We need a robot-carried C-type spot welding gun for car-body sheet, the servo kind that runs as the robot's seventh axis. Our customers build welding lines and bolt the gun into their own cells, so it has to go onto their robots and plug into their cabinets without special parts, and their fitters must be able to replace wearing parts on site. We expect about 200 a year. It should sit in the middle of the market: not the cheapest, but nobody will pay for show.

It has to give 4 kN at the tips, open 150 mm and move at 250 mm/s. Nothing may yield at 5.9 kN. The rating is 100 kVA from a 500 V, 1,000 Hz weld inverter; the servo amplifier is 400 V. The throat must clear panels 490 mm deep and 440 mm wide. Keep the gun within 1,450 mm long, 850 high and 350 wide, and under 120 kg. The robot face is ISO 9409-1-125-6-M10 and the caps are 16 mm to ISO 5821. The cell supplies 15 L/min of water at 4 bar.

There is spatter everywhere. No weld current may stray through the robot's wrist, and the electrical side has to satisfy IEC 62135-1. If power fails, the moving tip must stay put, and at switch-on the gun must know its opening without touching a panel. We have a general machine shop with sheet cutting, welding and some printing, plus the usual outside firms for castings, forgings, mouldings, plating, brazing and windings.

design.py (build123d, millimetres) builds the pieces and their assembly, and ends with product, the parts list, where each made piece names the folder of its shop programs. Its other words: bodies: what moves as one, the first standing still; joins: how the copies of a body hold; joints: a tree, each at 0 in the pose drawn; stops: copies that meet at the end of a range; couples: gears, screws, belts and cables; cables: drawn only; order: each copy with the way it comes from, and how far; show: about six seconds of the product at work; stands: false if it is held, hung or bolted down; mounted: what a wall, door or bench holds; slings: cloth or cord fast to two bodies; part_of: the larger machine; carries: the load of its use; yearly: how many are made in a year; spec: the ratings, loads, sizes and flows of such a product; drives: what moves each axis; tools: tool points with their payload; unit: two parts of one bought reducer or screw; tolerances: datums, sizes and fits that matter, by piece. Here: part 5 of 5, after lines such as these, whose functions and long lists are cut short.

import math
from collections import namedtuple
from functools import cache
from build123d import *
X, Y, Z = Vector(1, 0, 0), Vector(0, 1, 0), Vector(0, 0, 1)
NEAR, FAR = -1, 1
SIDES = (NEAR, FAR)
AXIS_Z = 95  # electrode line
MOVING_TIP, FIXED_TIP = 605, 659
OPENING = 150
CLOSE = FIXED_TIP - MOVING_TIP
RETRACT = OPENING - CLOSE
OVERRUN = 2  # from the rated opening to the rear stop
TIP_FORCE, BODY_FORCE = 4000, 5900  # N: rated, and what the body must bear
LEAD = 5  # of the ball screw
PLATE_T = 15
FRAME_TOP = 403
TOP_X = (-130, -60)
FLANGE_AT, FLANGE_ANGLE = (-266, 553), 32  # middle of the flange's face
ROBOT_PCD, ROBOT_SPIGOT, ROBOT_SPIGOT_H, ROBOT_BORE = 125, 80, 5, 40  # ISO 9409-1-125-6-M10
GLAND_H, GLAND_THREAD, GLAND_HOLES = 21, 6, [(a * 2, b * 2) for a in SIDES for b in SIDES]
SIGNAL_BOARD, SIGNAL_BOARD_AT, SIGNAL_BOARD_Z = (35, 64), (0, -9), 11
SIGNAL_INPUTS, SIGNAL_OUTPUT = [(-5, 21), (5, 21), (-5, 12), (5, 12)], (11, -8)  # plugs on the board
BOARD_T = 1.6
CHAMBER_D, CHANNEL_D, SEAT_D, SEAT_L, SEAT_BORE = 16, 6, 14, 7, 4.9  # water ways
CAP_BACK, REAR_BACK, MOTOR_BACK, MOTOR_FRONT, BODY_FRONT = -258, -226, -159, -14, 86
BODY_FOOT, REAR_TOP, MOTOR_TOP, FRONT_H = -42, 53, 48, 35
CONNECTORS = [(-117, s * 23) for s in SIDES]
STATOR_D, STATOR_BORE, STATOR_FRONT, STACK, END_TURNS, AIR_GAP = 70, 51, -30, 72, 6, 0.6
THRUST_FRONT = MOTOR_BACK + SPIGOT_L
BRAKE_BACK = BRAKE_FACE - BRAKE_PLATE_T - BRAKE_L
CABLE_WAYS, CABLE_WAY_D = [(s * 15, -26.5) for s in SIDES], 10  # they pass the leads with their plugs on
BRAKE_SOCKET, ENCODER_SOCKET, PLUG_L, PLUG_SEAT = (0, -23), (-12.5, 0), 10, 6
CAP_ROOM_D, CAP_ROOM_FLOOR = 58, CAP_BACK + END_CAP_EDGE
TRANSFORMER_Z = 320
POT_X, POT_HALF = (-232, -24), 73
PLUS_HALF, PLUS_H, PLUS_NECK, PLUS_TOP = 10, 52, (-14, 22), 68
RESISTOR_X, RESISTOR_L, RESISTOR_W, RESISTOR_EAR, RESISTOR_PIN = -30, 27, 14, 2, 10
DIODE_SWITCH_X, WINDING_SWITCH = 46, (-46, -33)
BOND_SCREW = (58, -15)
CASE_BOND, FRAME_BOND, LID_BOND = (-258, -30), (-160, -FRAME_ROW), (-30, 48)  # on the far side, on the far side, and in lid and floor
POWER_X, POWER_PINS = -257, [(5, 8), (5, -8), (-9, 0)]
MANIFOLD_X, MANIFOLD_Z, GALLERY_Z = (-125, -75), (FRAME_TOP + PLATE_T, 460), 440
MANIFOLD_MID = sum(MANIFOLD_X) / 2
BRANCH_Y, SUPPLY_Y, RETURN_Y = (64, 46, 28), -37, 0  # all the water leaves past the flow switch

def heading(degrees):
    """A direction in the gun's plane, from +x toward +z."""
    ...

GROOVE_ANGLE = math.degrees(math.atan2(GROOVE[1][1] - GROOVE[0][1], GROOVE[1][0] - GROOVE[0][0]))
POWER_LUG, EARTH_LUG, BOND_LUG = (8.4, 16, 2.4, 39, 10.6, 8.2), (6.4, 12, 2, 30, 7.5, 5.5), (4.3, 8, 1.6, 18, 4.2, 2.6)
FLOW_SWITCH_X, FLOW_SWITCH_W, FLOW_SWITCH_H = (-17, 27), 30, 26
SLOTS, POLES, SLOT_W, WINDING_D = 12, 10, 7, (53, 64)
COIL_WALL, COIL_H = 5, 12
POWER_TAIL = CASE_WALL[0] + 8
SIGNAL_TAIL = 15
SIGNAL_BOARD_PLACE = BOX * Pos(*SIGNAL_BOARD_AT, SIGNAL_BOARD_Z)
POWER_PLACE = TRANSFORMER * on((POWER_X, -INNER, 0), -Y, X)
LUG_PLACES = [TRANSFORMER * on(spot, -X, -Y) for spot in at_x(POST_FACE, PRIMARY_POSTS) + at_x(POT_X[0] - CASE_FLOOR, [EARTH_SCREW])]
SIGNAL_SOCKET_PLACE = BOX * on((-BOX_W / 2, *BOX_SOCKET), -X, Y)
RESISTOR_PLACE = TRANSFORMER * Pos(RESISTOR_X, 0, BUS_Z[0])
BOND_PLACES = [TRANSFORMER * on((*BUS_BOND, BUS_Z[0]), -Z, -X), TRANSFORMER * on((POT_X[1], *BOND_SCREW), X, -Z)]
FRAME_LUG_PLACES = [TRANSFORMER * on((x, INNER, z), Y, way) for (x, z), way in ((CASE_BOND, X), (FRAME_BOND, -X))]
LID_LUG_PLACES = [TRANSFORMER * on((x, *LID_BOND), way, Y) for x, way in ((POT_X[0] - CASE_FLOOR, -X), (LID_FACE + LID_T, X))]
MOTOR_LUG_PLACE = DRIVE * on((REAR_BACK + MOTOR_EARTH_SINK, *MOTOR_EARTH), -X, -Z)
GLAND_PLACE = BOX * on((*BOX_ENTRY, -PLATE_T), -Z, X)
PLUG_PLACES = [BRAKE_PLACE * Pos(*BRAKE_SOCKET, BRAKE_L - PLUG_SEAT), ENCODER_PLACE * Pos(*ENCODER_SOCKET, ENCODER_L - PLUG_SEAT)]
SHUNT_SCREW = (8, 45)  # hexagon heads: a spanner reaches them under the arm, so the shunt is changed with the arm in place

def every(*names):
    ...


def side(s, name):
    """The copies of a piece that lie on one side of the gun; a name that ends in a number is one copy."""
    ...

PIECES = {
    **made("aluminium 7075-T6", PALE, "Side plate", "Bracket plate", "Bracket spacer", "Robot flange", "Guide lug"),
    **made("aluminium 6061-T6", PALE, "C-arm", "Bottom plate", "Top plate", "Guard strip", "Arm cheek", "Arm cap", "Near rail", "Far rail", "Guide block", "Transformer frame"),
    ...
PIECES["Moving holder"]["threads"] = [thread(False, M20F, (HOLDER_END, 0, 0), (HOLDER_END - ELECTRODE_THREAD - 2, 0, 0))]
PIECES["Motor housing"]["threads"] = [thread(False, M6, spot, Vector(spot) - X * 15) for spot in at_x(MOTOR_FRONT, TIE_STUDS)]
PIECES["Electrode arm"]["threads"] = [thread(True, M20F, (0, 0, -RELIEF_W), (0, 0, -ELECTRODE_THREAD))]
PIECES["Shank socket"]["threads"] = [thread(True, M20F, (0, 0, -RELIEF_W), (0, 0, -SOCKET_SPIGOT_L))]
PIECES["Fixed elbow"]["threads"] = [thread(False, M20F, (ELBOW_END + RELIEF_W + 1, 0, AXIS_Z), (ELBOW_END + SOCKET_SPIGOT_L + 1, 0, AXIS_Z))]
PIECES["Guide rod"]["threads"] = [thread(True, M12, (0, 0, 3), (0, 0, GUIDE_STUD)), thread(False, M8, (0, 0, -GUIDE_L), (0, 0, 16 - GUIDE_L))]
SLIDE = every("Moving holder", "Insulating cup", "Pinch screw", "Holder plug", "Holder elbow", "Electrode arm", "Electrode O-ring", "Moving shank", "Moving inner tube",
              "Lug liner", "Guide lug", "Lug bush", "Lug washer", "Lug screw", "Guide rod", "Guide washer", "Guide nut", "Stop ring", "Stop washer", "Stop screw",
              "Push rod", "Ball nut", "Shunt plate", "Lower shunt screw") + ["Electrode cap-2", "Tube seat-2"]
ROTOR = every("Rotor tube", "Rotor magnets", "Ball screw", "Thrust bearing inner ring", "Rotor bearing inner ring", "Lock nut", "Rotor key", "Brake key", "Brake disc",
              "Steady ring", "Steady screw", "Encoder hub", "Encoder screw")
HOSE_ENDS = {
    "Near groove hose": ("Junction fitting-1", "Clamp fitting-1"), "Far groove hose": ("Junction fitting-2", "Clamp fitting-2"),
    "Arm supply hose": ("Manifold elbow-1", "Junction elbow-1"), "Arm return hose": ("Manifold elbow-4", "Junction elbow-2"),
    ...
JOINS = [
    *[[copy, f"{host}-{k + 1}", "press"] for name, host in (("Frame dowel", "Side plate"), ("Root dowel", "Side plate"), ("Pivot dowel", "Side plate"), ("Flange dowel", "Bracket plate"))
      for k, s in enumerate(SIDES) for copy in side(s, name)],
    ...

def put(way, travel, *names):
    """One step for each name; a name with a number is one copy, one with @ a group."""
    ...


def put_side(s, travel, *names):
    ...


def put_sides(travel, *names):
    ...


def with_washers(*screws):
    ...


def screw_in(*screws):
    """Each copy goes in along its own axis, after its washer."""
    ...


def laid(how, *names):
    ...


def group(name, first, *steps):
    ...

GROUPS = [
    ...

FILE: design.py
    *group("clamp", "Fixed clamp-1", screw_in("Clamp plug", "Clamp fitting"), put(-Z, 85, "Tube seat-1", "Elbow O-ring", "@elbow"), screw_in("Ear screw"),
           laid("threaded", "Fixed inner tube"), put(-X, 85, "Fixed shank", "Electrode cap-1")),
    *[step for k, s in ((1, NEAR), (2, FAR)) for step in group(f"junction {k}", f"Hose junction-{k}", put(heading(GROOVE_ANGLE), 10, f"Junction fitting-{k}"), put(s * Y, 10, f"Junction elbow-{k}"))],
    *group("arm", "C-arm-1", put(-Z, 100, "@clamp"), put(-Y, 60, "Clamp dowel"), screw_in("Clamp screw"), put(-Y, 20, "@junction 1"), put(Y, 20, "@junction 2"), screw_in("Junction screw"),
           laid("threaded", "Near groove hose", "Far groove hose"), put_sides(5, "Hose clip"), screw_in("Clip screw"), put(-X, 35, "Strap block"),
           screw_in("Strap block screw", "Strap block elbow"), put(-Y, 55, "Root sleeve"), put_sides(5, "Arm liner"), put(-X, 45, "Notch liner")),
    *group("arm cap", "Arm cap-1", put(-X, 15, "Cap liner")),
    *group("manifold", "Manifold-1", screw_in("Manifold plug", "Main fitting"), put(Z, 25, "Flow switch")),
    *group("flange", "Robot flange-1", put(heading(FLANGE_ANGLE + 90), 25, "Pin sleeve", "Insulating plate"), put(-heading(FLANGE_ANGLE + 90), 25, "Flange sleeve")),
    *group("signal box", "Signal box-1", put(-Y, 50, "Signal board"), screw_in("Signal board screw"), put(-heading(FLANGE_ANGLE), 20, "Signal socket"),
           [{"put": every("Signal socket nut"), "path": [list(heading(FLANGE_ANGLE) * 14), [0, -30, 0]]}]),
]
FRAME_SCREWS = with_washers("Bottom screw", "Drive screw", "Transformer screw")
# The frame is stacked on the far side plate, and each unit is dowelled before it is screwed; the near plate closes the stack.
ORDER = [
    *GROUPS, {"put": ["Side plate-2"]}, *put(-Y, 20, "Bottom plate", "@drive", "@transformer"), *put_side(FAR, 32, "Frame dowel", *FRAME_SCREWS),
    *put(X, 180, "Shunt", "Shunt nut plate", "Shunt plate"), *put(Z, SHUNT_SCREW[1] + 2, "Upper shunt screw"), *screw_in("Lower shunt screw"),
    *put(-Y, 20, "Arm cheek-2"), *put_side(FAR, 32, "Root dowel"), *put(-Y, 60, "@arm", "Arm cheek-1", "Side plate-1"), *put_side(NEAR, 32, "Frame dowel", "Root dowel", *FRAME_SCREWS),
    *put_sides(8, "Square plate"), *screw_in("Root bolt"), *put(X, 20, "@arm cap"),
    *[{"put": side(s, "Arm cap screw"), "path": [[65, 0, 0], [0, s * 100, 0]]} for s in SIDES], *screw_in("Root nut"),
    *put(X, 20, "Spatter guard", "Guard strip"), *screw_in("Guard screw"), *put(Z, 100, "Strap", "Strap plate"), *screw_in("Strap foot screw", "Strap head screw"),
    *put(Z, 20, "Top plate"), *screw_in("Top screw"), *put(Z, 20, "@manifold"), *screw_in("Manifold screw", "Manifold elbow"), *laid("threaded", *list(HOSE_ENDS)[2:]),
    *laid("tied", "Hose tie"), *put_sides(25, "Pivot dowel", "Bracket spacer", "Bracket plate"), *screw_in("Pivot screw"), *put(heading(FLANGE_ANGLE + 90), 40, "@flange"),
    *put_sides(50, "Flange dowel"), *screw_in("Flange screw", "Signal gland"), *put(-Y, 10, "@signal box"), *screw_in("Box screw"), *put(-Y, 55, "Signal cover"), *screw_in("Cover screw"),
]


def wire(d, finish, *points):
    return {"d": d, "finish": finish, "through": [["frame", [round(v, 2) for v in Vector(point)], [round(v, 3) for v in Vector(way).normalized()]] for point, way in points]}


def spot_on(place, *point):
    return (place * Pos(*point)).position


def axial(x, y, z):
    return (x, y, AXIS_Z + z)


def motor_lead(k):
    angle = math.radians(215 + 17 * k)
    y, z = sum(WINDING_D) / 4 * math.cos(angle), sum(WINDING_D) / 4 * math.sin(angle)
    x, side_y = CONNECTORS[0]
    return (axial(STATOR_FRONT - STACK - END_TURNS, y, z), -X), (axial(x + 3, side_y + 2.6 * (k - 1), BODY_FOOT + 4), -Z), (axial(x + 3, side_y + 2.6 * (k - 1), BODY_FOOT - 6), -Z)


def to_connector(s, aside, *start):
    """On from the back of the brake: through a cable way, so far off its middle, and down to the connector on that side."""
    (y, z), (x, side_y) = CABLE_WAYS[s > 0], CONNECTORS[s > 0]
    y, z, x = y + aside[0], z + aside[1], x - 2.5
    return (*start, (axial(BRAKE_BACK + 1, y, z), X), (axial(THRUST_FRONT + 6, y, z), X),
            (axial(x, side_y + aside[0], BODY_FOOT + 8), -Z), (axial(x, side_y + aside[0], BODY_FOOT - 6), -Z))


def in_barrel(place, lug):
    """The mouth of a cable lug's barrel."""
    hole, width, palm, length, tube, bore = lug
    return spot_on(place, length - width / 2, 0, tube / 2)


def to_signal_board(k, *start):
    hole, socket = GLAND_HOLES[k], SIGNAL_INPUTS[k]
    return (*start, (spot_on(GLAND_PLACE, *hole, GLAND_H + 4), -Y), (spot_on(GLAND_PLACE, *hole, -PLATE_T - SIGNAL_BOARD_Z - 10), -Y),
            (spot_on(SIGNAL_BOARD_PLACE, *socket, BOARD_T + 9), Y), (spot_on(SIGNAL_BOARD_PLACE, *socket, BOARD_T + 5), Y))


def under_top_plate(y):
    z = (TRANSFORMER_Z + POT_HALF + FRAME_TOP) / 2
    return ((TOP_X[1] + 6, y, z), -X), ((TOP_X[0] - 4, y, z), -X)


# Supply rails, drivers and inputs. Inverter, servo amplifier, 24 V supply, their fuses, the 30 mA leakage breaker and the two-channel stop circuit stand in the cell's cabinets.
#   500 V, 1000 Hz, 200 A from the weld inverter: power connector, two 35 mm2 cores to the primary's posts.
#   Earth, 16 mm2: power connector to the case, and on to the transformer's frame, which the side plates are screwed to; 2.5 mm2 from the case to its lid. Each lug has a bare seat.
#   10 V, 16 kA weld current: secondaries, diodes, positive plate, strap, C-arm, fixed cap; back by holder, shunt, bus bar and centre tap.
#   This circuit can be touched. It is earthed through 1 kOhm only (IEC 62135-1): a fault from the primary trips the leakage breaker, while spatter across a liner,
#   or an earthed workpiece, drives no more than 10 mA through the frame and its earth leads. The insulating plate keeps the robot's wrist out of it.
#   400 V from the robot's servo amplifier, 3 A at 4 kN and never over 4.4 A: motor power inlet, three 1.5 mm2 phase leads to the windings, 1.5 mm2 earth to the housing.
#   24 V, 0.4 A from the amplifier's brake output: motor power inlet, brake cable, brake plug.
#   5 V, 0.1 A from the amplifier's feedback port: feedback socket, encoder cable (clock and data on RS-485), encoder plug; thermistor pair.
#   The encoder counts turns without power, so the opening is known at switch-on and the slide never seeks a stop.
#   24 V, 0.1 A from the weld timer: signal socket, signal board; winding switch, diode switch and flow switch to its inputs, current coil to its current input.
#   The stop button, an open thermal switch or low flow takes away weld enable. On the stop button the amplifier halts the slide within 4 mm, then loses its torque, and the brake closes.
EARTH = "#9ab520 plastic"
CABLES = [
    *[wire(9.5, "black rubber", (spot_on(POWER_PLACE, *pin, -POWER_TAIL), Y), (in_barrel(lug, POWER_LUG), Y))
      for pin, lug in zip(POWER_PINS[1::-1], LUG_PLACES)],
    wire(7, EARTH, (spot_on(POWER_PLACE, *POWER_PINS[2], -POWER_TAIL), Y), (in_barrel(LUG_PLACES[2], EARTH_LUG), Y)),
    wire(7, EARTH, (in_barrel(FRAME_LUG_PLACES[0], EARTH_LUG), X), (in_barrel(FRAME_LUG_PLACES[1], EARTH_LUG), X)),
    wire(3, EARTH, (in_barrel(LID_LUG_PLACES[0], BOND_LUG), Y), ((POWER_X - 5, 35, TRANSFORMER_Z + LID_BOND[1]), -X), (in_barrel(LID_LUG_PLACES[1], BOND_LUG), -Y)),
    wire(3, "black rubber", (in_barrel(BOND_PLACES[0], BOND_LUG), -X), (spot_on(RESISTOR_PLACE, RESISTOR_L / 2 + RESISTOR_PIN, 0, -RESISTOR_W / 2), -X)),
    wire(3, EARTH, (spot_on(RESISTOR_PLACE, -RESISTOR_L / 2 - RESISTOR_PIN, 0, -RESISTOR_W / 2), -X), (spot_on(RESISTOR_PLACE, -32, 18, -RESISTOR_W / 2), Y),
         ((POT_X[1] - 6, BOND_SCREW[0] - 8, TRANSFORMER_Z - POT_HALF - 7), X), ((POT_X[1] + 4, BOND_SCREW[0], TRANSFORMER_Z - POT_HALF + 8), Z), (in_barrel(BOND_PLACES[1], BOND_LUG), Z)),
    *[wire(2.4, colour, *motor_lead(k)) for k, colour in enumerate(("brown plastic", "black plastic", "grey plastic"))],
    wire(2.4, EARTH, *to_connector(NEAR, (-2.5, 0.5), (in_barrel(MOTOR_LUG_PLACE, BOND_LUG), -Z), (axial(BRAKE_BACK - 8, -22, 6), (-1, -1, -4)),
                                   (axial(BRAKE_BACK - 10, -21, -13), -Z))),
    wire(3, "red plastic", *to_connector(NEAR, (1.5, -2.5), (spot_on(PLUG_PLACES[0], 0, 0, PLUG_L), -X), (axial(BRAKE_BACK - 20, -6, -23), -Y),
                                         (axial(REAR_BACK + 1, -12, -23), (4, 0, -1)))),
    wire(4, "green plastic", *to_connector(FAR, (0.5, -1), (spot_on(PLUG_PLACES[1], 0, 0, PLUG_L), -X), (axial(CAP_ROOM_FLOOR + 3, 12.5, -11.5), -Z),
                                           (axial(REAR_BACK + 1, 12.5, -22.5), (4, 1, -1)))),
    wire(2, "white plastic", (axial(STATOR_FRONT - STACK - END_TURNS, 18, -23), -X), (axial(CONNECTORS[1][0] + 3, CONNECTORS[1][1], BODY_FOOT + 4), -Z),
         (axial(CONNECTORS[1][0] + 3, CONNECTORS[1][1], BODY_FOOT - 6), -Z)),
    wire(3, "black rubber", *to_signal_board(0, ((WINDING_SWITCH[0] - 8, WINDING_SWITCH[1], TRANSFORMER_Z + POT_HALF + 5), -X), *under_top_plate(WINDING_SWITCH[1]))),
    wire(3, "red plastic", *to_signal_board(1, ((DIODE_SWITCH_X, -4, TRANSFORMER_Z + PLUS_H + 3), -Y), ((20, -48, TRANSFORMER_Z + PLUS_H + 14), -X), *under_top_plate(-48))),
    wire(3, "black rubber", *to_signal_board(2, ((0, -PLUS_HALF - COIL_WALL, TRANSFORMER_Z + PLUS_H + 6), -Y), ((-16, -42, TRANSFORMER_Z + POT_HALF + 1), (-1, 0, 0.5)), *under_top_plate(-44))),
    wire(3, "black rubber", *to_signal_board(3, ((MANIFOLD_MID + FLOW_SWITCH_X[0], 0, MANIFOLD_Z[1] + 8), -X), ((MANIFOLD_X[0] - 20, -8, MANIFOLD_Z[1] + 6), (-2, -1, 0)), ((-185, -35, 475), (-2, -1, 1)))),
    wire(4.5, "grey plastic", (spot_on(SIGNAL_BOARD_PLACE, *SIGNAL_OUTPUT, BOARD_T + 5), -Y), (spot_on(SIGNAL_SOCKET_PLACE, 0, 0, -SIGNAL_TAIL), -heading(FLANGE_ANGLE))),
]

product = {
    "name": "Robot C-type servo spot welding gun, 100 kVA",
    "yearly": 200,
    "pieces": PIECES,
    "bodies": {"frame": [], "slide": SLIDE, "rotor": ROTOR},
    "joins": JOINS,
    # The flange's dowels bear loads that reverse, so they have no play: their holes are reamed with the bracket plates screwed in, and the three stay a set.
    "tolerances": {"together": [["Bracket plate", "Robot flange"]]},
    "joints": [{"name": "electrode", "type": "slide", "on": "frame", "moves": "slide", "at": [BODY_FRONT, 0, AXIS_Z], "axis": [1, 0, 0], "range": [-RETRACT - OVERRUN, CLOSE]},
               {"name": "rotor", "type": "hinge", "on": "frame", "moves": "rotor", "at": [THRUST_FRONT, 0, AXIS_Z], "axis": [1, 0, 0]}],
    "stops": [{"joint": "electrode", "at": -RETRACT - OVERRUN, "between": ["Guide lug-1", "Buffer-1"]}, {"joint": "electrode", "at": CLOSE, "between": every("Electrode cap")}],
    "couples": [{"follows": "rotor", "drive": "electrode", "ratio": -360 / LEAD, "between": ["Ball screw-1", "Ball nut-1"], "unit": True}],
    # The motor's 5 N m on a lead of 5 give 5650 N, and its 3000 rpm 250 mm/s. The amplifier's current limit holds it to 5.2 N m at all times, which is the peak.
    "drives": [{"joint": "electrode", "by": ["Stator-1", "Rotor magnets-1"], "rated": 5650, "peak": BODY_FORCE, "speed": 250, "brake": True}],
    "tools": [{"on": "Electrode cap-2", "at": [MOVING_TIP, 0, AXIS_Z], "payload_kg": 0}],
    "carries": [{"on": ["Electrode cap-1"], "newtons": BODY_FORCE, "way": [1, 0, 0]}],
    "slings": [[name, "frame", "slide"] for name in every("Shunt", "Supply loop", "Return loop")],
    "cables": CABLES,
    "order": ORDER,
    "show": [{"move": {"electrode": -RETRACT}, "seconds": 1.2}, {"move": {"electrode": CLOSE}, "seconds": 1.4}, {"light": True, "seconds": 0.8},
             {"move": {"electrode": 0}, "seconds": 0.6}, {"move": {"electrode": CLOSE}, "seconds": 0.6}, {"light": True, "seconds": 0.8}, {"move": {"electrode": 0}, "seconds": 0.6}],
    "stands": False,
    "mounted": ["Insulating plate-1"],
    "part_of": "spot welding robot",
    "spec": {
        "grams": 100000,
        "size": [1295, None, 770],
        "volts": 500,
        "mates": [["Insulating plate-1", f"PCD {ROBOT_PCD}"]],
        "loads": [{"on": "Electrode cap-1", "newtons": BODY_FORCE, "way": [1, 0, 0], "at": [FIXED_TIP, 0, AXIS_Z]},
                  {"on": "Electrode cap-2", "newtons": BODY_FORCE, "way": [-1, 0, 0], "at": [MOVING_TIP, 0, AXIS_Z]}],
        "work": [{"drive": "electrode", "by": "motor", "out": "electrode", "travel": OPENING, "newtons": TIP_FORCE, "rated": TIP_FORCE}],
        "flows": [{"of": "water", "bar": 4, "in": [MANIFOLD_X[0] - 4, SUPPLY_Y, GALLERY_Z], "out": [MANIFOLD_X[0] - 4, RETURN_Y, GALLERY_Z], "bore": CHANNEL_D}],
    },
}
